**Kick-off: folding one-seat lunar rover**

A lunar research group wants an emergency vehicle. When a large crewed rover breaks down, one astronaut rides home on a small one that was carried folded on its back. The group first needs a working machine for trials on Earth, in halls and on dry, hard ground at 5 to 35 °C. Vacuum and moon dust come later. We build one, with a stand that holds it at least 50 mm off the floor for folding trials.

What it has to do:

- Open, it is 1,240 mm wide. Folded, without the stand, it fits the carrier's bay of 850 x 750 x 500 mm.
- Mass is 44.5 kg with the stand.
- The seat carries 130 kg on Earth. The backrest takes 250 N backwards at its top, and whatever the rider holds takes 250 N forwards.
- It reaches 10 km/h, covers 4 km on one charge and climbs 15 degrees with a 90 kg rider.
- It turns within a 5 m radius and passes over a 100 mm stone lying between the wheels.
- It stops from 10 km/h within 3 m and stays parked on a 10 degree slope with 130 kg aboard, without power.
- The chassis opens and closes under power, by remote control, within one minute. Simple hand moves may come on top.
- Rider and helper can each stop it at once. If it dies, two people must be able to push it away.
- The electrics are 24 V, charged from the group's 28 V lithium charger.

Parts, bought items and outside work should stay near 50,000 euros. There is no second unit to spread costs over.

We have a general prototype workshop for metal, plastics, wood and electronics. Our usual suppliers cover casting, forging, moulding, gears, sheet and tube work, welding, heat treatment, coating, printing and circuit boards.

## Design

**What the bay and the rider ask for**

Rider and rover together weigh about 176 kg. With the seat centred over the wheelbase, each wheel carries 176 x 9.81 / 4 = 432 N. There is no suspension, so on rough ground one front wheel may carry the whole front load: 864 N at 439 mm from the middle, or 379 N m of twist. I also take a 1,000 N blow on one front wheel. The bay is harder to meet than these loads.

**Four wheels into two drums**

A frame hinged in the middle would put 350 mm front wheels above 400 mm rear ones, 750 mm against the 500 allowed. Wheels of 250 mm would stack, but a 100 mm hub motor in them clears only 75 mm.

Instead the front wheels go inside the rear ones. The rear wheel is a drum with its spokes near the arm and a 372 mm mouth on the other side. The 350 mm front wheel enters it with about 9 mm to spare. Standing side by side, the wheels would add 180 mm and break the width limit.

Three moves bring them together:

- The nose slides in 125 mm.
- The front arms swing back 95 degrees while the steering turns the wheels by the same angle.
- The rear arms swing forward 180 degrees, and their posts slide in 145 mm each.

All the arms' pivots stand upright, so the wheels stay at one height. Without the nose slide the folded length would be 893 mm.

**A spine that telescopes and takes twist**

The spine is a 60 x 80 x 3 mm tube in 6061-T6, and a 50 x 70 x 4 mm tube slides in it on acetal rings. With the nose fully out, the rider bends the spine by 596 N x 406 mm = 242 N m, about 15 MPa even if the battery hatch carried nothing.

Twist decides the sliding tube. A slot through its wall for the end stop would open the section over 206 mm, and an open section has under a hundredth of the torsional stiffness. The stop therefore runs in a blind groove 2.2 mm deep. At 379 N m the 1.8 mm left there sees 379,000 / (2 x 3,036 x 1.8) = 35 MPa.

Welding would distort the bores, so spine and rear beam are bonded or screwed between two 5 mm plates.

A Tr16x4 screw moves the nose with 1,200 N. I estimate under 400 N of guide friction at full reach on the stand. The stroke is 200 mm; the outer 75 mm moves the handlebar away from the rider.

One double-ended Tr12x3 screw draws both rear posts in step. It is rated at 380 N and peaks at 750. The estimated need is 530 N, so it works above its rating for the three seconds of travel.

**Rear arms that swing and stay in line**

On the ground an unladen rear wheel scrubs with 113 N x 0.6 x 0.348 m = 24 N m as the swing starts, and with twice that when the rear wheels carry everything. The drive gives 50, 6% more on a guessed grip, so folding on the ground isn't shown: the scrub must be measured. Folded, all four wheels lie on one axis, so the stand or the carrier must hold the rover. Latches would need hands at both sides, so a worm with a 5 degree lead angle locks the arm. The worm is case-hardened 16MnCr5, and the 23-tooth bronze wheel is bought.

With a rider and all wheels on the ground, grip can put 432 x 0.6 x 0.348 = 90 N m on the pivot. The worm first drives the open arm against a stop with 25 N m, which takes out the play in toe.

**Front arms that fold, steer and take a blow**

A tie rod cannot follow the 95 degree fold, so each front wheel has its own steering servo. It gives 12 N m against about 5 to turn a standing wheel, and holds 80 N m.

If power fails in a turn, the servo's worms lock the wheel at that angle, and nobody could push the rover straight. The motor's shaft therefore ends in a 6 mm hexagon, which a socket key reaches through a hole in the top of the servo's case. The lead leaves at the motor's lower end, out of the key's way. At 400:1, a wheel at its full 20 degrees is straight after 20 x 400 / 360 = 22 turns. Even if only a quarter of the effort gets through the worms, the key takes 5 / (400 x 0.25) = 0.05 N m.

The bought swing servo gives 50 N m for a scrub of 23 as folding starts, and holds 200. The 1,000 N blow makes 344 N m, more than it can hold. A 10 mm ball-lock pin at 23 mm radius takes it: 15 kN over two sections of 78.5 mm², about 95 MPa taken as solid. The pins are pulled by hand before folding.

The same blow bends the 10 mm arm plate across its thickness. Beside the 40 mm hole, 258 N m on 64 x 10 mm is 242 MPa. That is close to the yield of 6061, so the front arms are 7075-T6.

**Wheels and drives at a one-off price**

Casting two kinds of wheel means two patterns for four pieces. We mill the drums from 6061 billet, with 2 mm rims between ribs, and bond on 4 mm nitrile strips. A sprung metal tyre suits the moon but would cost a development of its own.

The budget also rules out gearboxes of our own. Hub motors, servos, lead screws and ball bearings are bought. Of the gears we make only the worms, with their bushes, pins and housings.

**Driving, stopping and being pushed**

A chain would have to cross a sliding and a swinging joint, so the motors sit in the rear hubs. Each gives 15 N m at 200 rpm, and 50 N m at peak.

Service braking is electric, at 1.6 m/s². The battery takes what it can, and a 1 ohm resistor takes the rest. Spring brakes hold 50 N m per rear wheel without power; a lever on each hub frees them for pushing. One stop button is on the stem and one on the rear beam. Either drops the main contactor while the steering stays alive for 3 s.

**The rider's frame**

At 250 N the two backrest tubes see 250 x 635 / 2 = 79 N m. In 16 x 2 mm tube that is about 290 MPa, too much for 6061 even before welding softens it. Seat and back are TIG-welded 42CrMo4.

On the handlebar, 250 N makes 77 N m. The 6 mm lock pin at 26 mm radius takes it at about 52 MPa.

**Leads across the moving joints**

The battery lies in the spine behind a screwed hatch, and a printed PA12 box on the hatch holds the control board. Hub cables follow the arms and loop past the pivots. One sheathed harness rolls with the nose slide, so only that cable feeds the front. A driver there passes the bus on to the servos.

**Building it and opening it up**

1. Assemble the stand from 40 mm slotted profile, then bond and bolt the chassis on it.
2. Slide in the twin screw. Build each post on the bench and let the screw draw both in.
3. Add rear arms, motors and wheels, then battery, hatch and box.
4. Fit the nose slide, front plate, belt and front corners.
5. Fit the handlebar, cables, seat and back.

To change the belt, the upper pulley is drawn out through a plugged hole in the front plate. The battery comes out through the hatch.

**Against the brief**

- Width open: met, 1,240 mm.
- Folded: met, about 768 x 650 x 447 mm against 850 x 750 x 500. A seat tube then clears the rear tread by only 1.5 mm, so the tolerances there must be added up.
- Mass: missed. I estimate 46 kg plus 4.7 kg of stand, 14% over. Even without the stand it is 1.5 kg over, so I ask the buyer: may both weigh 53 kg, plus front brakes? That leaves 2.3 kg for errors in my estimate. 
- 130 kg on the seat: to be tested. Half the load, spread along the middle tube, makes 637 N x 430 / 8 = 34 N m, about 250 MPa in 12 x 2 mm tube.
- 250 N on backrest and handlebar: met by calculation, 290 MPa of the 415 or so that even annealed 42CrMo4 bears; the welds are to be tested.
- 10 km/h: met, 200 rpm gives 15 km/h.
- 4 km: to be tested, with 187 of 227 Wh aboard, as the charger stops at 28 V, and a tenth kept for folding.
- 15 degrees with 90 kg: 345 N x 0.2 m = 69 N m of 100 at peak and 30 rated. How long the motors bear it is to be asked of their maker and tested.
- Turning: met, about 4 m to the outer rear wheel against 5.
- 100 mm stone: met, with about 120 mm under the hub cables.
- Stopping: 2.4 m by calculation, to be tested.
- Parking at 10 degrees: 60 N m of 100. Tyre grip nose-down is to be tested.
- Powered opening: met on the stand, about 36 s of 60 even with one arm at a time. On the ground it is to be tested.
- Off the floor on the stand: met, 70 mm against 50.
- Stop buttons: 2.4 m from 10 km/h on level ground, to be tested; missed down slopes from about 9 degrees, so also down 15, until the front brakes are in.
- 24 V and the 28 V charger: met, seven cells in series give 25.2 V and may take 29.4.
- Pushing: to be tested when open; missed when half folded, until the folding drives have a hand crank. The levers free the brakes, and if power fails in a turn, the key sets the front wheels straight with 0.05 N m.
- Cost: not costed; the parts list must be priced against 50,000 euros. Billet wheels, bought drives and the absence of tooling serve it.
- 5 to 35 °C: not shown. The makers' limits for battery and drives must be checked.

Weak spots that stay open:

- The rear guides sit only 46 mm apart when open, so each 0.1 mm of play tilts a wheel by 0.12 degrees. If the rover wanders, the rings must fit closer.
- The closing slides can pinch, so folding runs without a rider and only while a key is held. Guards for a helper's hands are still to be drawn.
- On rough ground one rear wheel can carry about 780 N. If it then slides sideways, 163 N m act on the arm's pivot. A plate of 6061 would come near its yield, so the rear arms are 7075-T6 too, which yields at about 1.8 times the stress. The worm wheel remains the weak spot: arm and worm wheel are to be tested together, as the teeth can see 163 / 0.023 = 7.1 kN. On one tooth, 3.1 x 18 mm, that is about 125 MPa in shear, and the bronze yields near 100: a bigger wheel or a lock pin must be drawn.
- The folding drives have no hand crank. A rover that dies half folded can't be pushed, so they need one.
- Long descents are limited by the resistor, to about 8 km/h on a 10% slope. Down 15 degrees the slope pulls with 9.81 x 0.259 = 2.5 m/s² against 1.6 of braking, and the rover runs away. The front wheels must have brakes as well, sized for that slope, which a stop button or a power failure closes and a hand can free for pushing.

The model that follows doesn't have the front brakes yet. Before release:

1. Size and draw the front brakes.
2. Get the buyer's answer on mass.
3. Get the servo maker's word on the hexagon.
4. Close the other weak spots above.

design.py (build123d, millimetres) builds the pieces and their assembly, and ends with product, the parts list, where each made piece names the folder of its shop programs. Its other words: bodies: what moves as one, the first standing still; joins: how the copies of a body hold; joints: a tree, each at 0 in the pose drawn; flexible: thin and springy; stops: copies that meet at the end of a range; couples: gears, screws, belts and cables; cables: drawn only; order: each copy with the way it comes from, and how far; show: about six seconds of the product at work; seat: steadied by a rider; carries: the load of its use; yearly: how many are made in a year; spec: the ratings, loads, sizes and flows of such a product; drives: what moves each axis; tools: tool points with their payload; unit: two parts of one bought reducer or screw. Part 1 of 5:

FILE: design.py
"""Folding one-seat lunar rover, fully open on its trial stand. The front is -x, the left side -y."""
import math
from collections import defaultdict, namedtuple

from build123d import *


LEFT, RIGHT = -1, 1
SIDES = {LEFT: "left", RIGHT: "right"}
XP, XN, YP, YN, ZP, ZN = (1, 0, 0), (-1, 0, 0), (0, 1, 0), (0, -1, 0), (0, 0, 1), (0, 0, -1)
PITCH = {3: 0.5, 4: 0.7, 5: 0.8, 6: 1.0, 8: 1.25, 10: 1.5, 12: 1.75}  # ISO metric
PANEL_PITCH = {6: 0.75, 8: 0.75, 12: 1, 16: 1}
CLEAR = {3: 3.4, 4: 4.5, 5: 5.5, 6: 6.6, 8: 9}  # ISO 273, medium
LEAD_IN, PRESS, RUN, TIGHT = 0.4, 0.06, 0.06, 0.02  # chamfer, interference of bushes, running play, undersize of dowel and bearing seats

# Stand: 40 x 40 profile with 8 mm slots
PROFILE, PROFILE_R, PROFILE_CORE, PROFILE_VOID, PROFILE_VOID_AT = 40, 3, 6.8, 6, 15
T_SLOT = [(4.1, 0), (4.1, 4.3), (10, 4.3), (10, 7), (4.8, 12.2)]  # half width, depth
CROSS_BAR, LONG_BAR, STAND_POST = 520, 560, 295
FRONT_POST_X, REAR_POST_Y, CAP_T = -480, 180, 5
ANGLE_W, ANGLE_T, ANGLE_HOLE = 36, 5, 22

# Frame
BEAM_Z, BEAM_X = 380, -33  # axes of spine and rear beam
OUTER_W, OUTER_H, INNER_W, INNER_H, WALL, TUBE_R = 60, 80, 50, 70, 3, 3
INNER_WALL = 4  # the sliding tubes carry the wheels' twist, so no slot goes through their walls
PLUG_PLAY = 0.15  # the tubes are cold drawn and never welded; plugs and guides are finished to the gauged tube
PLUG_W, PLUG_H = INNER_W - 2 * INNER_WALL - PLUG_PLAY, INNER_H - 2 * INNER_WALL - PLUG_PLAY
BORE_W, BORE_H = OUTER_W - 2 * WALL - PLUG_PLAY, OUTER_H - 2 * WALL - PLUG_PLAY
SPINE_FRONT, SPINE_REAR, HOUSING_HALF = -600, BEAM_X - OUTER_W / 2, 250
SPINE_PLUG_L, SPINE_WINDOW, SPINE_SCREWS_X, SPINE_SCREW_Y = 32, (46, 44), (-10, -24), 16
GUSSET_T, TONGUE_L, TOP_HALF, FOOT_HALF, FOOT_WAIST, GUSSET_R = 5, 72, 160, 200, 68, (6, 15)
RING_L, RING_HOLE, GUIDE_PLAY, RING_LEAD_IN = 26, 9, 0.2, 0.5  # greased guides
TAIL_L, TAIL_LEAD_IN, TAIL_VENT, TAIL_FLANGE = 20, 0.8, (20, -16), (52, 72, 2)  # vent: diameter, height; the flange stops plug and ring
CABLE_WAY, BEAM_LEADS = 12, (-8, -10, 28)  # the rear beam's leads pass into the spine: y, z, diameter
SLOT_W, SLOT_DEPTH = 6.6, 2.2  # the stop's way is a blind groove
STOP_THREAD, STOP_DOG, STOP_BITE, STOP_HEAD, STOP_SLOT, STOP_SHIM = 8, 6, 1.6, (13, 2.5), (1.5, 1.2), (8.1, 14, 1.2)  # the head sets how deep the dog bites
CLIP_SCREW, CLIP_REACH, CLIP_LEAF = (-50, 160), 14, 1.2  # the hub cables' clips under the rear beam
HARNESS, HARNESS_CLIPS_X, HARNESS_CLIPS_Z, HARNESS_Y = 10, -557, (26, -36), 16  # the clips' screws lie where no guide ring passes

# Main slide
MAIN_IN, MAIN_OUT = 125, 75  # 200 stroke
INNER_FRONT, INNER_L, MAIN_STOP_X = -742, 302, SPINE_FRONT + RING_L - RING_HOLE
MAIN_SCREW_D, MAIN_LEAD, MAIN_SCREW_END = 16, 4, -474  # Tr16x4
COLLAR_L, COLLAR_W, NOSE_SPIGOT, HORN_W, HORN_TOP = 14, 70, 26, 32, 85
Bearing = namedtuple("Bearing", "bore outside width ring groove")  # with the DIN 472 ring between a pair: its thickness, its groove's diameter
LockNut = namedtuple("LockNut", "thread pitch outside height")
NOSE_BEARING, SCREW_NUT, NOSE_BEARINGS_X = Bearing(10, 30, 9, 1.2, 31.4), LockNut(10, 0.75, 18, 5.2), (5, 15.2)  # 6200
MAIN_NUT_X, MAIN_NUT, MAIN_NUT_FLANGE, MAIN_NUT_PCD = -558, (28, 32), (48, 10), 38  # its rear face; body and flange: diameter, length
TIE_ROD_D, ANCHOR_X, ANCHOR_SCREW_Y, ANCHOR_VENT = 10, -312, 20, 16  # two rods tie the nut to the spine through the inner beam's tail
NOSE_SCREW_X, NOSE_SCREW_Z, COLLAR_SCREW = 10, 24, (28, 26)
COLLAR_DOWEL = 26
BELT_CENTRES, BELT_W, BELT_T, BELT_SLOT = 102.5, 9, 1.8, 34  # HTD 285-5M
BELT_SET = 1  # the motor's holes are this much wider, to set the belt's tension
BELT_COVER, BELT_COVER_T, BELT_COVER_SCREW = (17, 54), 2, (33, -48)
PULLEY_D, PULLEY_FLANGE, PULLEY_W, SHAFT_D, SHAFT_FLAT = 24.4, 30, 12, 8, 3
PULLEY_WASHER = (4.3, 12, 1)  # ISO 7093 M4
PLATE_T, PLATE_X = 8, INNER_FRONT - COLLAR_L  # rear face of the front plate
PLATE_EDGE = [(48, 78), (70, 46), (128, 48), (178, 32), (178, -24), (132, -32), (127, -82), (28, -82), (28, -128)]
PLATE_CORNERS = (20, 15, 80, 20, 25, 12, 4, 1, 2)
PLATE_HOLE, PLATE_WINDOW = (146, 6, 36), (60, 46, 12)
MOTOR_Z, MOTOR_BOX, MOTOR_SCREW, MOTOR_CAN, MOTOR_CAN_L = BEAM_Z - BELT_CENTRES, (52, 50, 48), (20, 18), 45, 50
CHANNEL_W, CHANNEL_H, CHANNEL_T, CHANNEL_L, CHANNEL_X, CHANNEL_Z = 60, 45, 2, 147, -818, 250
MOTOR_LEAD_HOLE = (-46, -60)
NODE, NODE_X, NODE_SCREW = (50, 44, 20), -708, 16  # front driver
GUARD_T, GUARD_Z, GUARD_W = 3, 231, 20

# Rear slides
REAR_IN, POST_L, POST_SCREW, POST_SCREW_Z = 145, 219, 8, 26
HINGE_Y = 435
REAR_SCREW_D, REAR_LEAD, REAR_SCREW_Z, REAR_SCREW_HALF = 12, 3, 10, 206  # Tr12x3, left and right hand
NUT_D, NUT_FLANGE, NUT_FLANGE_T, NUT_SCREW = 22, 40, 5, 15.5
SCREW_MOTOR, SCREW_MOTOR_L, SCREW_MOTOR_HOLES, SCREW_MOTOR_PILOT, SCREW_ROTOR = 50, 50, 40, 22, (30, 18)
MOUNT_T, MOUNT_SCREW_X, MOUNT_LEAD_IN = 10, 9, 1
Plug = namedtuple("Plug", "w h nose body")
MOTOR_PLUG, MOTOR_PLUG_Z, PACK_PLUG, PACK_PLUG_AT = Plug(10, 8, 5, 14), -4, Plug(7, 8, 5, 12), (2, 26)  # keyed, of six and four poles

# Pivots, shared by the four arms and both kingpins
PIN_D, BUSH, KNUCKLE_R, DOWEL_D, PIN_FLATS = 16, (16, 20, 15, 26), 13, 6, 13  # bush: bore, outside, length, flange
CLOSE_IN = 0.04  # a bush's bore shrinks by this much when it is pressed in
FLANGE_T, END_PLAY, LEAF_FILLET = 1.5, 0.1, 3
DOWEL_HOLE, DOWEL_SLIP, CROSS_SLIP = DOWEL_D - TIGHT, DOWEL_D + 0.1, DOWEL_D + TIGHT  # a dowel is pressed into one piece, and slips into the plate or pin that it holds
ARM_T, ARM_ROOT, LUG_H, LEAF_L, LEAF_SCREW, LEAF_DOWEL, LUG_BACK = 10, 16, 22, 52, 33, 45, 16

# Rear hinge and its worm drive
REAR_ROOT = 124
BARREL_H, BARREL_R, BLOCK_CORNER = REAR_ROOT - 2 * (LUG_H + FLANGE_T + END_PLAY), 30, 22
BLOCK_BACK, EAR_FACE, BLOCK_SPIGOT = -38, -27, 25
BLOCK_FRONT, BLOCK_REAR = BEAM_X - INNER_W / 2, BEAM_X + INNER_W / 2
STOP_REACH, STOP_TIP, STOP_FILLET = 35, 10, 8.5  # the lugs' noses meet the block's ears when the arm is straight
MODULE, TEETH, WORM_CENTRES, WORM_Z, FACE_W, BACKLASH = 2, 23, 34.5, -13, 18, 0.08
WORM_PITCH_D, WORM_LEAD = 22.4, math.pi * MODULE  # DIN 3976, lead angle 5 degrees: on its plain thrust collars the worm locks itself
WHEEL_PITCH_D, WHEEL_D, TIP_PLAY = TEETH * MODULE, 52, MODULE / 4
WORM_BUSH, WORM_BODY, WORM_BORE, WORM_THREAD, WORM_DOWEL_Y = (12, 15, 8, 19), 17.5, 28, (-12, 10), -57
WORM_END, GEAR_HUB, GEAR_HUB_Z, GEAR_POCKET, CAP_D, CAP_FLOOR = 14, 28, (-23, 8), 53, 54, 22
GEARMOTOR_D, GEARMOTOR_L, GEARMOTOR_PCD, GEARMOTOR_SHAFT = 32, 125, 26, 22
FLANGE_SCREWS = [(s * 17, z) for s in SIDES for z in (-27, 12)]
LEAD_SLOT, LEAD_SLOT_X, LEAD_SLOT_END, LEAD = 9, 17.5, -29, 4  # the swing motor's lead is laid through flange and block

# Rear arm and hub motor
HUB_Z, REAR_ARM_L, HUB_D, NECK_D, HUB_PCD = 270, 330, 100, 72, 87
REAR_TOP, REAR_BOTTOM = (165, 40, 260), (150, 30, 110)  # where the edge turns, its slope, its radius
REAR_WINDOW, REAR_WEB = (50, 90), 12
HUB_CAP, HUB_BODY, HUB_FACE, HUB_PILOT, WHEEL_PCD = -17, 46, 50, 24, 36  # along the axle from the arm's middle
HUB_RATIO, CABLE_EXIT, CABLE_BOSS, HUB_CABLE = 10, -60, 12, 8
HUB_SEAM, HUB_LAP, HUB_STACK = 19, 10, 15
RELEASE_AT, RELEASE_THROW, RELEASE_R, RELEASE_W, RELEASE_H = 50, 20, 35.6, 8, 6  # the brake's release lever, from the cable's exit; its lug lies within the neck

# Wheels: outside, width, notched edge, notches, lip bore, spoke ring bore, web, recesses, hub, spoke
Wheel = namedtuple("Wheel", "d w edge notches lip ring web recesses hub spoke")
REAR_WHEEL = Wheel(400, 150, 15, 96, 372, 352, (15, 27), ((5, 15), (27, 83), (87, 144)), 112, 14)
FRONT_WHEEL = Wheel(350, 90, 15, 84, 322, 300, (35, 45), ((5, 35), (45, 85)), 92, 16)
BAND_T, EDGE_DROP, RIM_T, RIM_CHAMFER, NOTCH_D, SPOKES, WINDOW_R = 4, 1, 2, 1.5, 6, 6, 13

# Front arms and steering
FRONT_HINGE_X, FRONT_HINGE_Y, FRONT_Z, FRONT_ROOT, FRONT_ARM_L = -737, 95, 388, 104, 280
FRONT_KNUCKLE_H = FRONT_ROOT - 2 * (LUG_H + FLANGE_T + END_PLAY)
BRACKET_FOOT, BRACKET_FOOT_T, BRACKET_SCREW = 60, 9, (22, 17)
ARM_LOCK_D, ARM_LOCK_R, ARM_LOCK_ANGLE, ARM_LOCK_EAR, ARM_LOCK_PULL = 10, 23, 45, 10, 110  # a pin through both lugs and the bracket's ear holds the open arm
FRONT_LEAF_L, FRONT_LEAF_SCREWS, FRONT_LEAF_DOWEL = 70, (28, 56), 42
FRONT_BEND, FRONT_HEEL, FRONT_TIP_TOP = 105, 225, -60
FRONT_HOLES = [(40, 0, 32), (86, 2, 40), (138, -20, 44), (186, -60, 36)]
SERVO_W, SERVO_L, SERVO_H, SERVO_TOP, SERVO_CAN, SERVO_CAN_AT, SERVO_CAN_L, SERVO_SCREW = 64, 75, 36, -57, 26, 60, 60, 22
C_GAP, C_LUG, KING_SCREW_Z = 64, 13, 20
KING_H = C_GAP - 2 * (FLANGE_T + END_PLAY)
C_RING, C_RING_Y, C_BOSS, C_END = 80, (24, 34), 44, 48
HUB_BEARING, AXLE_NUT, HUB_BEARINGS_Y = Bearing(15, 35, 11, 1.5, 37), LockNut(12, 1, 22, 5.4), (24.5, 37)  # 7202 B, back to back
AXLE_FLANGE, AXLE_FLANGE_Y, AXLE_PCD, AXLE_PILOT, AXLE_START = 64, (49, 55), 50, 20, 18
HUB_CAP_D, HUB_CAP_T, HUB_CAP_ROOM, HUB_CAP_PCD = 60, 9, (26, 7), 50
STEER_Z, STEER_H, STEER_SCREWS, STEER_CAN = 47, 26, [(44, 56), (58, 60)], (48, 31)
STEER_KEY = (6, 12)  # hexagon on the motor's shaft, and the hole in the case through which a socket key turns it
STEER_LOCK, FRONT_SWING, REAR_SWING = 20, 95, 180

# Handlebar
STEM_PIVOT, STEM_ANGLE, STEM_FOLD = (-701, 456), 43, 45
STEM_W, STEM_H, STEM_T, STEM_FROM, STEM_TO, STEM_PLUG = 30, 35, 2, 22, 408, 75
STEM_SCREWS_X, STEM_CABLE_X = (45, 341), 100
RIDER_STOP_X = 366  # the rider's stop button, under his right thumb
CHEEK_T, CHEEK_R, CHEEK_SCREWS_Z, CHEEK_DOWELS_Z, PIVOT_D = 6, 20, (54, 68), (44, 78), 8
STOP_R, LOCK_R, LOCK_EDGE, LOCK_WAY, LOCK_PULL = 14, 26, 7, 180 + STEM_ANGLE, 48  # stop and lock pin
STEM_CABLE_D, SENSOR_SPIGOT, SENSOR_PIN_X = 12, (16, 26), STEM_TO - 12
BAR_D, BAR_L, BAR_AT, SENSOR_D = 14, 434, 450, 20

# Seat and backrest
LOOP_D, LOOP_T, LOOP_R, LOOP_GAP, RUNG_D, COPE = 16, 2, 45, 0.5, 10, 1.5
WELD_GAP = 0.2
SEAT_L, SEAT_W, SEAT_Z, SEAT_BAYS, SEAT_PIVOT, SEAT_LIFT = 430, 310, 479.5, 4, (0, 445), 102
FOOT_D, FOOT_Y = 8, 22
BACK_L, BACK_W, BACK_BAYS, BACK_PIVOT, BACK_LINK, BACK_LEAN, BACK_FOLD = 635, 456, 5, (26, 403), 103, 8, 100
LINK_W, LINK_T, BACK_LINK_T, LINK_EYE, LINK_PIN = 20, 8, 4, 23, 10
HINGE_T, HINGE_INSIDE, BACK_STOP, BACK_STOP_D, BRACKET_SLOPE = 12, 86, 40, 10, 43
PIVOT_SHOULDER, PIVOT_WASHER, LINK_GAP = 25, (10.5, 20, 2), 2.4  # a nylon washer lies in each gap
BRACKET_TOE, BRACKET_TOP_SCREW, BRACKET_FOOT_SCREWS = -27, -15, (3, 14)

# Electrics; x = 0 is the face of the spine plug. The battery lies in the spine behind a flush hatch, which carries the tray
HATCH_L, HATCH_X, HATCH_R, HATCH_T, HATCH_POCKET, HATCH_LEADS = 206, -104, 4, 15, (180, 54), (-58, -4, 22)
HATCH_SCREWS, HATCH_FIRST, HATCH_PITCH, HATCH_SCREW_Y = 5, -48, 34, 23
PANEL_X, PANEL_ROW, PANEL_THREAD = -24, 18, 8
BEAM_STOP = (-8, -24)  # the helper's stop button, in the rear beam's back: y, z
BATTERY, BATTERY_X, PAD_T = (162, 44, 72), -121.5, 1  # fourteen 21700 cells; the pad as squeezed
TRAY_X, TRAY_Z, TRAY_SEAM, TRAY_TOP, TRAY_T, TRAY_BOSS = (-246, -42), (-70, 24), 45, 59, 2, 8
TRAY_SCREWS, TAPPING_HOLE, INSERT = [(-99, -32), (-167, -32), (-200, 0)], 1.7, (4, 4)
BOARD, BOARD_AT, BOARD_T, BOARD_Y = (156, 60), (-158, -9), 1.6, 36  # its x runs forward
BOARD_HOLES, BOARD_HOLE_D = [(-73.5, -25.5), (73.5, -25.5), (-73.5, 25.5), (73.5, 25.5), (0, 25.5)], 3.2
OUTLETS = {"front": (51, 5), "left hub": (22, 3), "right hub": (-2, 3), "resistor": (-27, 4)}  # Mega-Fit sockets: x, pairs of poles
OUTLET_PITCH, OUTLET_PEG, OUTLET_PEG_D = 5.7, 7.7, 3
SOCKETS = {**{name: (x, -BOARD[1] / 2) for name, (x, _) in OUTLETS.items()}, "battery": (-BOARD[0] / 2, 11), "contactor": (-BOARD[0] / 2, -9),
           "left swing": (-51.5, -26), "right swing": (-51.5, -18.5), "twin screw": (-46, 26), "coil": (-65.5, -26), "beam stop": (-62.5, 26), "antenna": (23, 24)}
GROMMET_D, HARNESS_GROMMET_D, LEAD_GROMMET_D = 14, 16, 8
LEAD_OUTLETS = {"left swing": -47, "right swing": -60}
RELAY, RELAY_AT, RELAY_Y = (26, 21, 24), (-64, -48), 35.5
RESISTOR, RESISTOR_AT, RESISTOR_TAB, RESISTOR_SCREW, RESISTOR_GAP = (60, 185, 30), (-18, 47), (15, 2), 100, 10  # it hangs in free air, clear of the beam's bond
RESISTOR_CLIP = (-118, -CLIP_REACH)  # its lead runs under the middle of the spine

# ---------------------------------------------------------------- holes

Bore = namedtuple("Bore", "at along d depth kind blind sink pitch", defaults=[0])


def plain(at, along, d, depth, sink=0, blind=False):
    return Bore(at, along, d, depth, "drill", blind, sink)


def reamed(at, along, d, depth, blind=False):
    return Bore(at, along, d, depth, "ream", blind, d + 2 * LEAD_IN)


def tapped(at, along, d, depth, blind=True, pitch=None):
    return Bore(at, along, d, depth, "tap", blind, 0, pitch or PITCH[d])


def polar(r, angle):
    return r * math.cos(math.radians(angle)), r * math.sin(math.radians(angle))


def ring_of(pcd, count, start=0):
    return [polar(pcd / 2, start + 360 * k / count) for k in range(count)]


def corners(a, b):
    return [(u * a, v * b) for u in (-1, 1) for v in (-1, 1)]


def mirrored(holes, side):
    return [h._replace(at=(h.at[0], side * h.at[1], h.at[2]), along=(h.along[0], side * h.along[1], h.along[2])) for h in holes]


LOW = (Align.CENTER, Align.CENTER, Align.MIN)


def rod(at, along, d, length, mode=Mode.ADD):
    with Locations(Plane(at, z_dir=along)):
        Cylinder(d / 2, length, align=LOW, mode=mode)


def block(x0, x1, y0, y1, z0, z1, mode=Mode.ADD):
    with Locations(((x0 + x1) / 2, (y0 + y1) / 2, (z0 + z1) / 2)):
        Box(abs(x1 - x0), abs(y1 - y0), abs(z1 - z0), mode=mode)


def drill(holes):
    """Cuts holes; a blind thread is drilled three pitches deeper, and like a blind dowel hole it ends in the drill's point."""
    for h in holes:
        with Locations(Plane(h.at, z_dir=h.along)):
            Cylinder(h.d / 2, h.depth, align=LOW, mode=Mode.SUBTRACT)
            if h.kind == "tap" and h.blind:
                Cylinder((h.d - h.pitch) / 2, h.depth + 3 * h.pitch, align=LOW, mode=Mode.SUBTRACT)
            if h.kind != "drill" and h.blind:
                with Locations((0, 0, h.depth + 3 * h.pitch)):
                    Cone((h.d - h.pitch) / 2, 0, 0.3 * (h.d - h.pitch), align=LOW, mode=Mode.SUBTRACT)
            if h.sink:
                Cone(h.sink / 2, h.d / 2, (h.sink - h.d) / 2, align=LOW, mode=Mode.SUBTRACT)


def round_off(sketch, points, radius):
    fillet([min(sketch.vertices(), key=lambda v: math.dist((v.X, v.Y), p)) for p in points], radius)


def outline(points):
    with BuildSketch() as sketch:
        with BuildLine():
            Polyline(*points, close=True)
        make_face()
    return sketch.sketch


def turned(profile):
    """A solid of revolution about z from (radius, z) points."""
    with BuildPart() as part:
        revolve(Plane.XZ * outline(profile), Axis.Z)
    return part.part


def sleeve(bore, outside, z0, z1):
    return turned([(bore / 2, z0), (outside / 2, z0), (outside / 2, z1), (bore / 2, z1)])


def on_y(y):
    """Sketch in x and z; extrudes toward -y."""
    return Plane.XZ.offset(-y)


def on_x(x):
    """Sketch in y and z; extrudes toward +x."""
    return Plane.YZ.offset(x)


# ---------------------------------------------------------------- stand


def profile_section():
    with BuildSketch() as section:
        RectangleRounded(PROFILE, PROFILE, PROFILE_R)
        half = [(PROFILE / 2 - depth, w) for w, depth in T_SLOT]
        with PolarLocations(0, 4):
            add(outline(half + [(u, -w) for u, w in reversed(half)]), mode=Mode.SUBTRACT)
        Circle(PROFILE_CORE / 2, mode=Mode.SUBTRACT)
        with Locations(corners(PROFILE_VOID_AT, PROFILE_VOID_AT)):
            Circle(PROFILE_VOID / 2, mode=Mode.SUBTRACT)
    return section.sketch


def profile_bar(length, holes=()):
    with BuildPart() as part:
        extrude(profile_section(), length)
        for h in holes:
            rod(h.at, h.along, h.d, h.depth, Mode.SUBTRACT)
    return part.part


STAND_POST_HOLES = [tapped((0, 0, STAND_POST), ZN, 8, 14)]


def make_cross_bar():
    return profile_bar(CROSS_BAR)


def make_long_bar():
    return profile_bar(LONG_BAR)


def make_stand_post():
    return profile_bar(STAND_POST, STAND_POST_HOLES)


# ---------------------------------------------------------------- frame


def tube_section(w, h, wall=WALL, r=TUBE_R):
    with BuildSketch() as section:
        RectangleRounded(w, h, r)
        Rectangle(w - 2 * wall, h - 2 * wall, mode=Mode.SUBTRACT)
    return section.sketch


SPINE_L = SPINE_REAR - SPINE_FRONT
JOINT_SCREWS = [(x, s * SPINE_SCREW_Y) for x in SPINE_SCREWS_X for s in SIDES]
HATCH_SCREWS_X = [HATCH_FIRST - HATCH_PITCH * k for k in range(HATCH_SCREWS)]
SPINE_HATCH_HOLES = [plain((x - SPINE_PLUG_L, HATCH_SCREW_Y, s * OUTER_H / 2), (0, 0, -s), CLEAR[5], WALL) for x in HATCH_SCREWS_X for s in SIDES]
ANCHOR_SCREWS = [plain((ANCHOR_X + MOUNT_T / 2 - SPINE_REAR, y, z), (0, 0, -math.copysign(1, z)), CLEAR[5], WALL) for y, z in corners(ANCHOR_SCREW_Y, OUTER_H / 2)]
SPINE_STOPS = [tapped((MAIN_STOP_X - SPINE_REAR, s * OUTER_W / 2, 0), (0, -s, 0), STOP_THREAD, WALL, False, PANEL_PITCH[STOP_THREAD]) for s in SIDES]
SPINE_CLIPS = [tapped((HARNESS_CLIPS_X - SPINE_REAR, OUTER_W / 2, z - math.copysign(CLIP_REACH, z)), YN, 4, WALL, False) for z in HARNESS_CLIPS_Z]
SPINE_HOLES = [
    *[plain((x, y, s * OUTER_H / 2), (0, 0, -s), CLEAR[6], WALL) for x, y in JOINT_SCREWS for s in SIDES],
    *SPINE_STOPS, *SPINE_CLIPS, *ANCHOR_SCREWS, *SPINE_HATCH_HOLES]


def make_spine():
    with BuildPart() as part:
        extrude(on_x(-SPINE_L) * tube_section(OUTER_W, OUTER_H), SPINE_L)
        with BuildSketch(on_y(OUTER_W / 2)):  # the hatch's opening
            with Locations((HATCH_X - SPINE_PLUG_L, 0)):
                RectangleRounded(HATCH_L, OUTER_H - 2 * WALL, HATCH_R)
        extrude(amount=WALL, mode=Mode.SUBTRACT)
        drill(SPINE_HOLES)
    return part.part


SPINE_PLUG_HOLES = [tapped((x, y, s * BORE_H / 2), (0, 0, -s), 6, (BORE_H - SPINE_WINDOW[1]) / 2 + 1, False) for x, y in JOINT_SCREWS for s in SIDES]


def make_spine_plug():
    with BuildPart() as part:
        with BuildSketch(on_x(-SPINE_PLUG_L)):
            RectangleRounded(BORE_W, BORE_H, 1)
            RectangleRounded(*SPINE_WINDOW, 7, mode=Mode.SUBTRACT)
        extrude(amount=SPINE_PLUG_L)
        drill(SPINE_PLUG_HOLES)
    return part.part


MOUNT_Y = (SCREW_MOTOR_L - MOUNT_T) / 2
MOUNT_SCREWS = [(s * MOUNT_SCREW_X, MOUNT_Y + MOUNT_T / 2) for s in SIDES]
STOP_SCREW_Y, POST_TAIL = HOUSING_HALF - RING_HOLE, HINGE_Y + BLOCK_BACK - POST_L
HOUSING_STOPS = [tapped((-OUTER_W / 2, s * STOP_SCREW_Y, 0), XP, STOP_THREAD, WALL, False, PANEL_PITCH[STOP_THREAD]) for s in SIDES]
HOUSING_MOUNT = [plain((x, y, s * OUTER_H / 2), (0, 0, -s), CLEAR[5], WALL) for x, y in MOUNT_SCREWS for s in SIDES]
HOUSING_BUTTON = tapped((OUTER_W / 2, *BEAM_STOP), XN, 16, WALL, False, PANEL_PITCH[16])
HOUSING_DOWEL = reamed((0, MOUNT_Y - DOWEL_D / 2, -OUTER_H / 2), ZP, DOWEL_HOLE, WALL)  # the motor mount stops on it
HOUSING_HOLES = [*HOUSING_STOPS, *HOUSING_MOUNT, HOUSING_BUTTON, HOUSING_DOWEL, plain((-OUTER_W / 2, *BEAM_LEADS[:2]), XP, BEAM_LEADS[2], WALL)]


def make_rear_housing():
    with BuildPart() as part:
        extrude(on_y(HOUSING_HALF) * tube_section(OUTER_W, OUTER_H), 2 * HOUSING_HALF)
        drill(HOUSING_HOLES)
    return part.part


def gusset(rear_edge, holes):
    """Triangular plate over the joint; its origin lies at the spine's rear end. rear_edge: the right half, from the middle outward."""
    front_edge = [(TUBE_R, TOP_HALF), (-TONGUE_L, OUTER_W / 2)]
    with BuildPart() as part:
        with BuildSketch() as sketch:
            add(outline(rear_edge + front_edge + [(x, -y) for x, y in reversed(rear_edge + front_edge)]))
            for edge, radius in zip((rear_edge, front_edge), GUSSET_R):
                round_off(sketch, [(x, s * y) for x, y in edge for s in SIDES], radius)
        extrude(amount=GUSSET_T)
        drill(holes)
    return part.part


def under_gusset(x, y, d, kind=plain, **words):
    return kind((x - SPINE_REAR, y, 0), ZP, d, GUSSET_T, **words)


HINGE_MIDDLE, FOOT_REAR = HINGE_INSIDE + HINGE_T / 2, PROFILE / 2
GUSSET_HOLES = [*[under_gusset(SPINE_REAR + x, y, CLEAR[6]) for x, y in JOINT_SCREWS], *[under_gusset(BEAM_X + x, y, CLEAR[5]) for x, y in MOUNT_SCREWS]]
TOP_PLATE_BRACKETS = [under_gusset(BRACKET_TOP_SCREW, s * HINGE_MIDDLE, CLEAR[5], sink=11.2) for s in SIDES]


def make_top_plate():
    return gusset([(OUTER_W - TUBE_R, TOP_HALF)], GUSSET_HOLES + TOP_PLATE_BRACKETS)


BOTTOM_PLATE_BRACKETS = [under_gusset(x, s * HINGE_MIDDLE, CLEAR[5]) for x in BRACKET_FOOT_SCREWS for s in SIDES]
CLIP_SCREWS, RESISTOR_SCREWS = [(CLIP_SCREW[0], s * CLIP_SCREW[1]) for s in SIDES], [(RESISTOR_AT[0], RESISTOR_AT[1] + s * RESISTOR_SCREW) for s in SIDES]
BOTTOM_PLATE_TAPS = [under_gusset(x, y, 4, tapped, blind=False) for x, y in [*CLIP_SCREWS, RESISTOR_CLIP, *RESISTOR_SCREWS]]


def make_bottom_plate():  # its two large holes sit over the stand's pegs
    rear = FOOT_REAR - SPINE_REAR
    edge = [(OUTER_W - TUBE_R, FOOT_WAIST), (rear, HINGE_INSIDE - 6), (rear, FOOT_HALF), (TUBE_R, FOOT_HALF)]
    return gusset(edge, GUSSET_HOLES + BOTTOM_PLATE_BRACKETS + BOTTOM_PLATE_TAPS + [under_gusset(0, s * REAR_POST_Y, 8.4) for s in SIDES])


RING_HOLES = [plain((RING_HOLE, s * BORE_W / 2, 0), (0, -s, 0), 6.2, 2) for s in SIDES]


def end_edges(part):
    ends = part.faces().sort_by(Axis.X)
    return ends[0].edges() + ends[-1].edges()


def make_guide_ring():
    with BuildPart() as part:
        with BuildSketch(on_x(0)):
            RectangleRounded(BORE_W, BORE_H, TUBE_R)
            RectangleRounded(INNER_W + GUIDE_PLAY, INNER_H + GUIDE_PLAY, TUBE_R + 0.2, mode=Mode.SUBTRACT)
        extrude(amount=RING_L)
        chamfer(end_edges(part), RING_LEAD_IN)
        drill(RING_HOLES)
    return part.part


def stop_screw_profile():
    """Its head bears on the shim at z = 0, and its thread's relief lies in the shim."""
    r, dog, (head, height), shim, c = STOP_THREAD / 2, STOP_DOG / 2, STOP_HEAD, STOP_SHIM[2], LEAD_IN
    end, tip = END_PLAY - shim - WALL, -shim - (OUTER_W - INNER_W) / 2 - STOP_BITE
    return [(0, tip), (dog - c / 2, tip), (dog, tip + c / 2), (dog, end), (r - c, end), (r, end + c), (r, -shim), (r - 0.5, -shim), (r - 0.5, 0),
            (head / 2, 0), (head / 2, height - c), (head / 2 - c, height), (0, height)]


def make_stop_screw():
    with BuildPart() as part:
        add(turned(stop_screw_profile()))
        block(-STOP_HEAD[0], STOP_HEAD[0], -STOP_SLOT[0] / 2, STOP_SLOT[0] / 2, STOP_HEAD[1] - STOP_SLOT[1], STOP_HEAD[1], Mode.SUBTRACT)
    return part.part


PLUG_DOWELS = [reamed((RING_HOLE, s * PLUG_W / 2, 0), (0, -s, 0), DOWEL_HOLE, 7.2, True) for s in SIDES]
NUT_HOLES = [tapped((TAIL_L, s * NUT_SCREW, REAR_SCREW_Z), XN, 4, 9) for s in SIDES]


def through_plug(z, d):
    return plain((TAIL_L, 0, z), XN, d, TAIL_L + TAIL_FLANGE[2])


TAIL_HOLES = [*NUT_HOLES, *PLUG_DOWELS, through_plug(REAR_SCREW_Z, NUT_D + 0.2), through_plug(TAIL_VENT[1], TAIL_VENT[0])]
BEAM_PLUG_HOLES = [*PLUG_DOWELS, through_plug(0, TAIL_VENT[0]), *[through_plug(s * MAIN_NUT_PCD / 2, TIE_ROD_D + 2) for s in SIDES]]


def end_plug(holes):
    """Closes a sliding tube's tail, which is x = 0."""
    with BuildPart() as part:
        with BuildSketch(on_x(0)):
            RectangleRounded(PLUG_W, PLUG_H, 1)
        extrude(amount=TAIL_L)
        with BuildSketch(on_x(0)):
            RectangleRounded(*TAIL_FLANGE[:2], TUBE_R)
        extrude(amount=-TAIL_FLANGE[2])
        chamfer(end_edges(part), TAIL_LEAD_IN)
        drill(holes)
    return part.part


def make_tail_plug():
    return end_plug(TAIL_HOLES)


def make_beam_plug():
    return end_plug(BEAM_PLUG_HOLES)


def sliding_tube(length, slot, grooved, holes):
    """Runs from its tail at x = 0 along +x; slot: the ends of the stop's way."""
    with BuildPart() as part:
        extrude(on_x(0) * tube_section(INNER_W, INNER_H, INNER_WALL), length)
        chamfer(part.faces().sort_by(Axis.X)[0].outer_wire().edges(), TAIL_LEAD_IN)
        for side in grooved:
            with BuildSketch(on_y(side * INNER_W / 2)):
                with Locations((sum(slot) / 2, 0)):
                    SlotOverall(slot[1] - slot[0] + STOP_DOG, SLOT_W)
            extrude(amount=SLOT_DEPTH, both=True, mode=Mode.SUBTRACT)
        drill(holes)
    return part.part


def side_holes(x, heights, d, sink=0):
    return [plain((x, s * INNER_W / 2, z), (0, -s, 0), d, INNER_WALL, sink) for s in SIDES for z in heights]


INNER_TAIL = INNER_FRONT + INNER_L
INNER_SLOT = (INNER_TAIL - MAIN_STOP_X - MAIN_OUT, INNER_TAIL - MAIN_STOP_X + MAIN_IN)
INNER_SCREWS = side_holes(INNER_L - NOSE_SCREW_X, (-NOSE_SCREW_Z, NOSE_SCREW_Z), CLEAR[6])
INNER_HOLES = INNER_SCREWS + side_holes(RING_HOLE, (0,), DOWEL_SLIP)


def make_inner_beam():
    return sliding_tube(INNER_L, INNER_SLOT, SIDES, INNER_HOLES)


POST_SLOT = (STOP_SCREW_Y - POST_TAIL, STOP_SCREW_Y - POST_TAIL + REAR_IN)
POST_SCREWS = side_holes(POST_L - POST_SCREW, (-POST_SCREW_Z, POST_SCREW_Z), CLEAR[5], 11.2)  # flush, to pass into the guide
POST_HOLES = POST_SCREWS + side_holes(RING_HOLE, (0,), DOWEL_SLIP)


def make_sliding_post():
    return sliding_tube(POST_L, POST_SLOT, [RIGHT], POST_HOLES)


MOUNT_MOTOR_HOLES = [plain((x, MOUNT_T, REAR_SCREW_Z + z), YN, CLEAR[3], MOUNT_T, 6.72) for x, z in corners(SCREW_MOTOR_HOLES / 2, SCREW_MOTOR_HOLES / 2)]
MOUNT_HOLES = [*MOUNT_MOTOR_HOLES, plain((0, MOUNT_T, REAR_SCREW_Z), YN, SCREW_MOTOR_PILOT + 0.2, MOUNT_T),
               *[tapped((x, MOUNT_T / 2, s * BORE_H / 2), (0, 0, -s), 5, 9.5) for x, _ in MOUNT_SCREWS for s in SIDES]]


def bulkhead(plane, holes):
    """Slides down the bore of the spine or the rear beam."""
    with BuildPart() as part:
        with BuildSketch(plane):
            RectangleRounded(BORE_W, BORE_H, 2)
        extrude(amount=MOUNT_T)
        chamfer(part.edges().filter_by(plane), MOUNT_LEAD_IN)
        drill(holes)
    return part.part


def make_motor_mount():
    return bulkhead(on_y(MOUNT_T), MOUNT_HOLES)


ANCHOR_ROD_HOLES = [plain((MOUNT_T, 0, s * MAIN_NUT_PCD / 2), XN, CLEAR[5], MOUNT_T) for s in SIDES]
ANCHOR_HOLES = [*ANCHOR_ROD_HOLES, plain((MOUNT_T, 0, 0), XN, ANCHOR_VENT, MOUNT_T),
                *[tapped((MOUNT_T / 2, y, z), (0, 0, -math.copysign(1, z)), 5, 9.5) for y, z in corners(ANCHOR_SCREW_Y, BORE_H / 2)]]


def make_nut_anchor():  # it stops on the hatch's end
    return bulkhead(on_x(0), ANCHOR_HOLES)


TIE_ROD_L = ANCHOR_X - MAIN_NUT_X
TIE_ROD_HOLES = [tapped((0, 0, 0), ZP, 5, 12), tapped((0, 0, TIE_ROD_L), ZN, 5, 12)]


def make_tie_rod():
    with BuildPart() as part:
        Cylinder(TIE_ROD_D / 2, TIE_ROD_L, align=LOW)
        chamfer(part.edges().filter_by(GeomType.CIRCLE), LEAD_IN)
        drill(TIE_ROD_HOLES)
    return part.part


# ---------------------------------------------------------------- pivots


def bush_profile(bore, outside, length, flange):
    """The flange stands on z = 0, the body points down."""
    r, R, c = (bore + CLOSE_IN) / 2, (outside + PRESS) / 2, LEAD_IN
    return [(r + c, -length), (R - c, -length), (R, c - length), (R, 0), (flange / 2, 0), (flange / 2, FLANGE_T), (r + c, FLANGE_T), (r, FLANGE_T - c), (r, c - length)]


def make_pivot_bush():
    return turned(bush_profile(*BUSH))


def make_worm_bush():
    return turned(bush_profile(*WORM_BUSH))


PIN_R = (PIN_D - RUN) / 2
REAR_LUG_Z, FRONT_LUG_Z, C_LUG_Z = (REAR_ROOT - LUG_H) / 2, (FRONT_ROOT - LUG_H) / 2, (C_GAP + C_LUG) / 2
GEAR_DOWEL_Z = (WORM_Z + FACE_W / 2 + GEAR_HUB_Z[1]) / 2
Pin = namedtuple("Pin", "z0 z1 dowels flats")
REAR_PIN = Pin(-REAR_ROOT / 2, REAR_ROOT / 2, (-REAR_LUG_Z, GEAR_DOWEL_Z, REAR_LUG_Z), None)
FRONT_PIN = Pin(SERVO_TOP - 30, FRONT_ROOT / 2, (-FRONT_LUG_Z, FRONT_LUG_Z), (SERVO_TOP - 30, SERVO_TOP))
KINGPIN = Pin(-C_GAP / 2 - C_LUG, STEER_Z + 22, (C_LUG_Z,), (STEER_Z, STEER_Z + 22))


def cross_hole(z, radius, d=DOWEL_HOLE):
    return reamed((0, radius, z), YN, d, 2 * radius)._replace(sink=0)


def lengthwise_hole(z, radius):
    return cross_hole(z, radius)._replace(at=(-radius, 0, z), along=XP)


def pin_holes(pin):
    return [cross_hole(z, PIN_R, CROSS_SLIP) for z in pin.dowels]


def pin_profile(pin):
    c = 2 * LEAD_IN
    return [(0, pin.z0), (PIN_R - c, pin.z0), (PIN_R, pin.z0 + c), (PIN_R, pin.z1 - c), (PIN_R - c, pin.z1), (0, pin.z1)]


def pivot_pin(pin):
    with BuildPart() as part:
        add(turned(pin_profile(pin)))
        drill(pin_holes(pin))
        for s in SIDES if pin.flats else ():
            block(-PIN_D, PIN_D, s * (PIN_FLATS - RUN) / 2, s * PIN_D, *pin.flats, Mode.SUBTRACT)
    return part.part


def make_rear_pin():
    return pivot_pin(REAR_PIN)


def make_front_pin():
    return pivot_pin(FRONT_PIN)


def make_kingpin():
    return pivot_pin(KINGPIN)


def tangent_from(point, radius):
    """Where a line from a point meets a circle about the origin, passing it anticlockwise."""
    return polar(radius, math.degrees(math.atan2(point[1], point[0]) + math.acos(radius / math.hypot(*point))))


def hinge_leaf(height, back, holes, nose=False):
    """A knuckle about z with a leaf along +x, against which an arm lies; back: the leaf's outer face."""
    with BuildPart() as part:
        with BuildSketch() as sketch:
            Circle(KNUCKLE_R)
            Rectangle(KNUCKLE_R, back, align=Align.MIN)
            with Locations((0, ARM_T / 2)):
                Rectangle(LEAF_L, back - ARM_T / 2, align=Align.MIN)
            if back > KNUCKLE_R:
                with Locations((0, (back - KNUCKLE_R) / 2)):
                    SlotCenterToCenter(back - KNUCKLE_R, 2 * KNUCKLE_R, rotation=90)
            if nose:
                tip = [(BLOCK_REAR, -STOP_REACH), (BLOCK_REAR + STOP_TIP, -STOP_REACH)]
                add(outline([(BLOCK_REAR, 0), *tip, tangent_from(tip[1], KNUCKLE_R), (0, 0)]))
                round_off(sketch, [(BLOCK_REAR, BLOCK_REAR - 2)], STOP_FILLET)
                round_off(sketch, tip, 1.5)
            round_off(sketch, [(KNUCKLE_R, ARM_T / 2), (LEAF_L, back)], LEAF_FILLET)
        extrude(amount=height / 2, both=True)
        drill(holes)
    return part.part


def leaf_holes(back, screws_z):
    t = back - ARM_T / 2
    return [*[tapped((LEAF_SCREW, ARM_T / 2, z), YP, 6, t, False) for z in screws_z], reamed((LEAF_DOWEL, ARM_T / 2, 0), YP, DOWEL_HOLE, t)]


LUG_DOWEL = lengthwise_hole(0, KNUCKLE_R)._replace(depth=2 * KNUCKLE_R + LEAF_FILLET)
LUG_HOLES = [reamed((0, 0, LUG_H / 2), ZN, PIN_D, LUG_H), LUG_DOWEL, *leaf_holes(LUG_BACK, [0])]
KING_BLOCK_HOLES = [reamed((0, 0, KING_H / 2), ZN, BUSH[1], KING_H), *leaf_holes(KNUCKLE_R, [-KING_SCREW_Z, KING_SCREW_Z])]


def lock_ear(angle):
    """Where a knuckle is drawn out for the arm's lock pin: the ear's centre, and the points where its flanks meet knuckle and ear."""
    centre, flank = Vector(polar(ARM_LOCK_R, angle)), math.degrees(math.acos((KNUCKLE_R - ARM_LOCK_EAR) / ARM_LOCK_R))
    return centre, [(polar(KNUCKLE_R, angle + s * flank), centre + polar(ARM_LOCK_EAR, angle + s * flank)) for s in SIDES]


def lock_hole(angle, height):
    return reamed((*polar(ARM_LOCK_R, angle), height / 2), ZN, ARM_LOCK_D + TIGHT, height)


ARM_LUG_HOLES = [*LUG_HOLES[:2], lock_hole(ARM_LOCK_ANGLE, LUG_H), reamed((FRONT_LEAF_DOWEL, ARM_T / 2, 0), YP, DOWEL_HOLE, 17),
                 *[tapped((x, ARM_T / 2, 0), YP, 6, depth, False) for x, depth in zip(FRONT_LEAF_SCREWS, (21, 14))]]


def make_arm_lug():
    """Its leaf tapers from the lock pin's ear, and backs the arm against a blow on the wheel."""
    (centre, (_, flank)), tip = lock_ear(ARM_LOCK_ANGLE), Vector(FRONT_LEAF_L, KNUCKLE_R)
    with BuildPart() as part:
        with BuildSketch() as sketch:
            Circle(KNUCKLE_R)
            with Locations(centre):
                Circle(ARM_LOCK_EAR)
            add(outline([(KNUCKLE_R, 0), (KNUCKLE_R, ARM_T / 2), (FRONT_LEAF_L, ARM_T / 2), tip, centre + tangent_from(tuple(tip - centre)[:2], ARM_LOCK_EAR), flank[1], flank[0]]))
            round_off(sketch, [(KNUCKLE_R, ARM_T / 2), (tip.X, tip.Y)], LEAF_FILLET)
        extrude(amount=LUG_H / 2, both=True)
        drill(ARM_LUG_HOLES)
    return part.part


def make_stop_lug():
    return hinge_leaf(LUG_H, LUG_BACK, LUG_HOLES, nose=True)


def make_kingpin_block():
    return hinge_leaf(KING_H, KNUCKLE_R, KING_BLOCK_HOLES)


# ---------------------------------------------------------------- rear hinge
# The worm drives the open arm against its stop with 25 N m and locks there, so the wheel has no play in toe.
# The outer wheel of a turn, and braking, bear on the stop; thrust and the inner wheel bear on the teeth: a hardened, polished worm in a throated bronze wheel, in synthetic grease.

BLOCK_END = BLOCK_BACK - BLOCK_SPIGOT
GEAR_FLOOR = GEAR_HUB_Z[0] - END_PLAY
BLOCK_FLANGE_HOLES = [tapped((BEAM_X + x, BLOCK_END, z), YP, 4, 9.5) for x, z in FLANGE_SCREWS]
BLOCK_HOLES = [
    reamed((0, 0, BARREL_H / 2), ZN, BUSH[1], BARREL_H)._replace(sink=0),
    plain((-WORM_CENTRES, BLOCK_END, WORM_Z), YP, WORM_BORE, WORM_END - BLOCK_END, blind=True),
    plain((-WORM_CENTRES, WORM_END, WORM_Z), YP, WORM_BUSH[1], WORM_BUSH[2] + 1, blind=True),
    *BLOCK_FLANGE_HOLES,
    *[tapped((BEAM_X + s * PLUG_W / 2, BLOCK_BACK - POST_SCREW, z), (-s, 0, 0), 5, 9.2) for s in SIDES for z in (-POST_SCREW_Z, POST_SCREW_Z)]]


def lead_slot(x):
    """Runs out to the rear from x."""
    with BuildSketch() as slot:
        with Locations((x + BARREL_R, 0)):
            SlotCenterToCenter(2 * BARREL_R, LEAD_SLOT)
    return slot.sketch


def hinge_block(side):  # one barrel houses both the knuckle and the worm wheel
    """Worm housing at the end of a sliding post."""
    with BuildPart() as part:
        block(BLOCK_FRONT, BLOCK_REAR, BLOCK_BACK, EAR_FACE, -REAR_ROOT / 2, REAR_ROOT / 2)
        with BuildSketch() as barrel:
            Circle(BARREL_R)
            add(outline([(BLOCK_FRONT, BLOCK_BACK), (BLOCK_REAR, BLOCK_BACK), tangent_from((BLOCK_REAR, BLOCK_BACK), BARREL_R), (0, BARREL_R), (BLOCK_FRONT, BARREL_R)]))
            round_off(barrel, [(BLOCK_FRONT, BARREL_R)], BLOCK_CORNER)
        extrude(amount=BARREL_H / 2, both=True)
        with BuildSketch(on_y(BLOCK_BACK)):
            with Locations((BEAM_X, 0)):
                RectangleRounded(PLUG_W, PLUG_H, 1)
        extrude(amount=BLOCK_SPIGOT)
        chamfer(part.edges().group_by(Axis.Y)[0], LEAD_IN)
        extrude(on_y(LEAD_SLOT_END) * lead_slot(BEAM_X + LEAD_SLOT_X), LEAD_SLOT_END - BLOCK_END, mode=Mode.SUBTRACT)
        rod((0, 0, GEAR_FLOOR), ZP, GEAR_POCKET, BARREL_H, Mode.SUBTRACT)
        rod((0, 0, CAP_FLOOR), ZP, CAP_D, BARREL_H, Mode.SUBTRACT)
        drill(BLOCK_HOLES)
        if side == LEFT:
            mirror(about=Plane.XZ, mode=Mode.REPLACE)
    return part.part


def make_left_hinge_block():
    return hinge_block(LEFT)


def make_right_hinge_block():
    return hinge_block(RIGHT)


def bearing_cap_profile():
    r, R, z0, z1, c = BUSH[1] / 2, (CAP_D + PRESS) / 2, CAP_FLOOR, BARREL_H / 2, LEAD_IN
    return [(r, z0), (R - c, z0), (R, z0 + c), (R, z1), (r + c, z1), (r, z1 - c)]


def make_bearing_cap():
    return turned(bearing_cap_profile())


WORM_START, WORM_TIP = BLOCK_END - MOUNT_T + 1, WORM_END + WORM_BUSH[2] - 0.5
WORM_ROOT_R, WORM_TIP_R = WORM_PITCH_D / 2 - MODULE - TIP_PLAY, WORM_PITCH_D / 2 + MODULE
WORM_HOLES = [cross_hole(WORM_DOWEL_Y, WORM_BODY / 2, 3 - TIGHT)]

def worm_profile():
    journal, body, c, (a, b) = (WORM_BUSH[0] - RUN) / 2, WORM_BODY / 2, LEAD_IN, WORM_THREAD
    z0, z1, socket = BLOCK_END + FLANGE_T + END_PLAY / 2, WORM_END - FLANGE_T - END_PLAY / 2, WORM_START + GEARMOTOR_SHAFT + 1
    return [(SHAFT_D / 2, WORM_START), (journal - c, WORM_START), (journal, WORM_START + c), (journal, z0), (body, z0), (body, a - 2), (WORM_TIP_R, a + 2), (WORM_TIP_R, b - 2),
            (body, b + 2), (body, z1), (journal, z1), (journal, WORM_TIP - c), (journal - c, WORM_TIP), (0, WORM_TIP), (0, socket), (SHAFT_D / 2, socket)]


def worm_groove_width(r):
    return WORM_LEAD / 2 + 2 * (r - WORM_PITCH_D / 2) * math.tan(math.radians(20))


def make_worm():  # single start, right hand, a groove on +x at z = 0
    out = WORM_TIP_R + 0.2
    section = outline([(r, s * worm_groove_width(r) / 2) for r, s in ((WORM_ROOT_R, -1), (out, -1), (out, 1), (WORM_ROOT_R, 1))])
    turn = sweep(Plane.XZ * section, Helix(WORM_LEAD, WORM_LEAD, WORM_PITCH_D / 2), is_frenet=True)
    with BuildPart() as part:
        add(turned(worm_profile()), rotation=(0, 0, 40))
        for k in range(-3, 3):
            with Locations((0, 0, k * WORM_LEAD)):
                add(turn, mode=Mode.SUBTRACT)
        drill(WORM_HOLES)
    return part.part


GEAR_HOLES = [lengthwise_hole(GEAR_DOWEL_Z, GEAR_HUB / 2)]


def flank_angle(r, h):
    """How far the worm's thread sweeps from the middle of a tooth gap, at radius r and at h above the worm's axis."""
    swept = []
    for k in range(-400, 401):
        x, y = polar(r, k / 10)
        rho, turn = math.hypot(WORM_CENTRES - x, h), math.atan2(h, WORM_CENTRES - x) / math.tau
        if rho <= WORM_TIP_R + TIP_PLAY:
            thread = WORM_LEAD - worm_groove_width(rho) + BACKLASH
            swept.append(k / 10 - math.degrees((y - turn * WORM_LEAD - thread / 2) / (WHEEL_PITCH_D / 2)))
    return max(swept)


def tooth_gap(h):
    """The gap on +x, in the plane at h above the worm's axis."""
    root, out = WORM_CENTRES - math.sqrt((WORM_TIP_R + TIP_PLAY - 0.05) ** 2 - h ** 2), WHEEL_D / 2 + 0.5
    radii = [root + (out - root) * (k / 6) ** 1.5 for k in range(7)]
    flanks = [[polar(r, s * flank_angle(r, s * h)) for r in radii] for s in SIDES]
    with BuildSketch(Plane.XY.offset(WORM_Z + h)) as gap:
        with BuildLine():
            for flank in flanks:
                Spline(*flank)
            for end in (0, -1):
                Line(flanks[0][end], flanks[1][end])
        make_face()
    return gap.sketch


def make_worm_wheel():
    r, hub, (z0, z1), a, b, c = PIN_D / 2, GEAR_HUB / 2, GEAR_HUB_Z, WORM_Z - FACE_W / 2, WORM_Z + FACE_W / 2, LEAD_IN
    gap = loft([tooth_gap(k * (FACE_W + 0.4) / 8) for k in range(-4, 5)])
    with BuildPart() as part:
        add(turned([(r, z0), (hub, z0), (hub, a), (WHEEL_D / 2, a), (WHEEL_D / 2, b), (hub, b), (hub, z1), (r + c, z1), (r, z1 - c)]))
        with Locations((0, 0, WORM_Z)):
            Torus(WORM_CENTRES, WORM_ROOT_R + TIP_PLAY, mode=Mode.SUBTRACT)  # the throat
        with PolarLocations(0, TEETH):
            add(gap, mode=Mode.SUBTRACT)
        drill(GEAR_HOLES)
    return part.part


GEARMOTOR_SCREWS = [(x - WORM_CENTRES - BEAM_X, z + WORM_Z) for x, z in ring_of(GEARMOTOR_PCD, 4, 45)]
FLANGE_HOLES = [reamed((-WORM_CENTRES - BEAM_X, MOUNT_T / 2, WORM_Z), YN, WORM_BUSH[1], MOUNT_T),
                *[plain((x, MOUNT_T / 2, z), YN, CLEAR[4], MOUNT_T) for x, z in FLANGE_SCREWS],
                *[plain((x, s * MOUNT_T / 2, z), (0, -s, 0), CLEAR[3], MOUNT_T, 6.72) for x, z in GEARMOTOR_SCREWS for s in SIDES]]


def make_motor_flange():  # countersunk on both faces to suit either side
    with BuildPart() as part:
        with BuildSketch(on_y(0)):
            RectangleRounded(PLUG_W - 0.4, PLUG_H - 0.4, 2)
            add(lead_slot(LEAD_SLOT_X), mode=Mode.SUBTRACT)
        extrude(amount=MOUNT_T / 2, both=True)
        drill(FLANGE_HOLES)
    return part.part


# ---------------------------------------------------------------- arms


def through_arm(x, z, d, kind=plain):
    return kind((x, ARM_T / 2, z), YN, d, ARM_T)


def root_holes(lug_z, screws, pin):
    return [h for s in SIDES for h in (*[through_arm(x, s * lug_z, CLEAR[6]) for x in screws], through_arm(pin, s * lug_z, DOWEL_SLIP, reamed))]


def along_rear_arm(reach, inward):
    """A point beside the sloping lower edge of a rear arm."""
    (a, b), (c, d) = polar(reach, -REAR_BOTTOM[1]), polar(inward, 90 - REAR_BOTTOM[1])
    return REAR_BOTTOM[0] + a + c, -REAR_ROOT / 2 + b + d


REAR_HUB = (REAR_ARM_L, HUB_Z - BEAM_Z)
REAR_HOLES = [((140, -20), 64), (along_rear_arm(72, 25 + REAR_WEB), 50)]
HUB_SCREWS = [(REAR_HUB[0] + x, REAR_HUB[1] + z) for x, z in ring_of(HUB_PCD, 6, 30)]
REAR_ARM_HOLES = root_holes(REAR_LUG_Z, [LEAF_SCREW], LEAF_DOWEL) + [through_arm(x, z, CLEAR[4]) for x, z in HUB_SCREWS]


def make_rear_arm():
    top, gap = REAR_ROOT / 2, REAR_ROOT / 2 - LUG_H
    neck = (REAR_ARM_L, top - (REAR_ARM_L - REAR_TOP[0]) * math.tan(math.radians(REAR_TOP[1])))
    with BuildPart() as part:
        with BuildSketch(on_y(0)) as sketch:
            add(outline([(ARM_ROOT, top), (REAR_TOP[0], top), neck, REAR_HUB, along_rear_arm(180, 0), (REAR_BOTTOM[0], -top), (ARM_ROOT, -top)]))
            round_off(sketch, [(REAR_TOP[0], top)], REAR_TOP[2])
            round_off(sketch, [(REAR_BOTTOM[0], -top)], REAR_BOTTOM[2])
            with Locations(REAR_HUB):
                Circle(HUB_D / 2)
                Circle(NECK_D / 2 + 0.2, mode=Mode.SUBTRACT)
                with Locations(polar(NECK_D / 2, CABLE_EXIT)):
                    Circle(CABLE_BOSS / 2 + 0.5, mode=Mode.SUBTRACT)
            with Locations((REAR_WINDOW[1] - gap - REAR_WINDOW[0], 0)):
                SlotCenterToCenter(2 * REAR_WINDOW[0], 2 * gap, mode=Mode.SUBTRACT)
            for centre, d in REAR_HOLES:
                with Locations(centre):
                    Circle(d / 2, mode=Mode.SUBTRACT)
        extrude(amount=ARM_T / 2, both=True)
        drill(REAR_ARM_HOLES)
    return part.part


KING_Z = HUB_Z - FRONT_Z
FRONT_ARM_HOLES = [*root_holes(FRONT_LUG_Z, FRONT_LEAF_SCREWS, FRONT_LEAF_DOWEL), *[through_arm(FRONT_ARM_L - LEAF_SCREW, KING_Z + s * KING_SCREW_Z, CLEAR[6]) for s in SIDES],
                   through_arm(FRONT_ARM_L - LEAF_DOWEL, KING_Z, DOWEL_SLIP, reamed), *[through_arm(FRONT_ARM_L - u, KING_Z + z, CLEAR[5]) for u, z in STEER_SCREWS]]


def make_front_arm():
    top, tip, foot = FRONT_ROOT / 2, FRONT_ARM_L - ARM_ROOT, KING_Z - C_GAP / 2
    with BuildPart() as part:
        with BuildSketch(on_y(0)) as sketch:
            add(outline([(ARM_ROOT, top), (FRONT_BEND, top), (tip, FRONT_TIP_TOP), (tip, foot), (FRONT_HEEL, foot), (FRONT_BEND, -top), (ARM_ROOT, -top)]))
            round_off(sketch, [(FRONT_BEND, top), (FRONT_BEND, -top)], 110)
            round_off(sketch, [(FRONT_HEEL, foot), (tip, FRONT_TIP_TOP)], 15)
            for x, z, d in FRONT_HOLES:
                with Locations((x, z)):
                    Circle(d / 2, mode=Mode.SUBTRACT)
            RectangleRounded(2 * (ARM_LOCK_R + ARM_LOCK_EAR + 1), FRONT_ROOT - 2 * LUG_H, 4, mode=Mode.SUBTRACT)  # passes the bracket's ear
        extrude(amount=ARM_T / 2, both=True)
        drill(FRONT_ARM_HOLES)
    return part.part


# ---------------------------------------------------------------- wheels


def spoke_window(wheel):
    half = wheel.spoke / 2
    with BuildSketch() as window:
        Circle(wheel.ring / 2)
        Circle(wheel.hub / 2, mode=Mode.SUBTRACT)
        apex = half / math.sin(math.pi / SPOKES)
        add(outline([(apex, 0), *[(apex + x, y) for x, y in (polar(wheel.d, s * 180 / SPOKES) for s in SIDES)]]), mode=Mode.INTERSECT)
        fillet(window.vertices(), WINDOW_R)
    return window.sketch
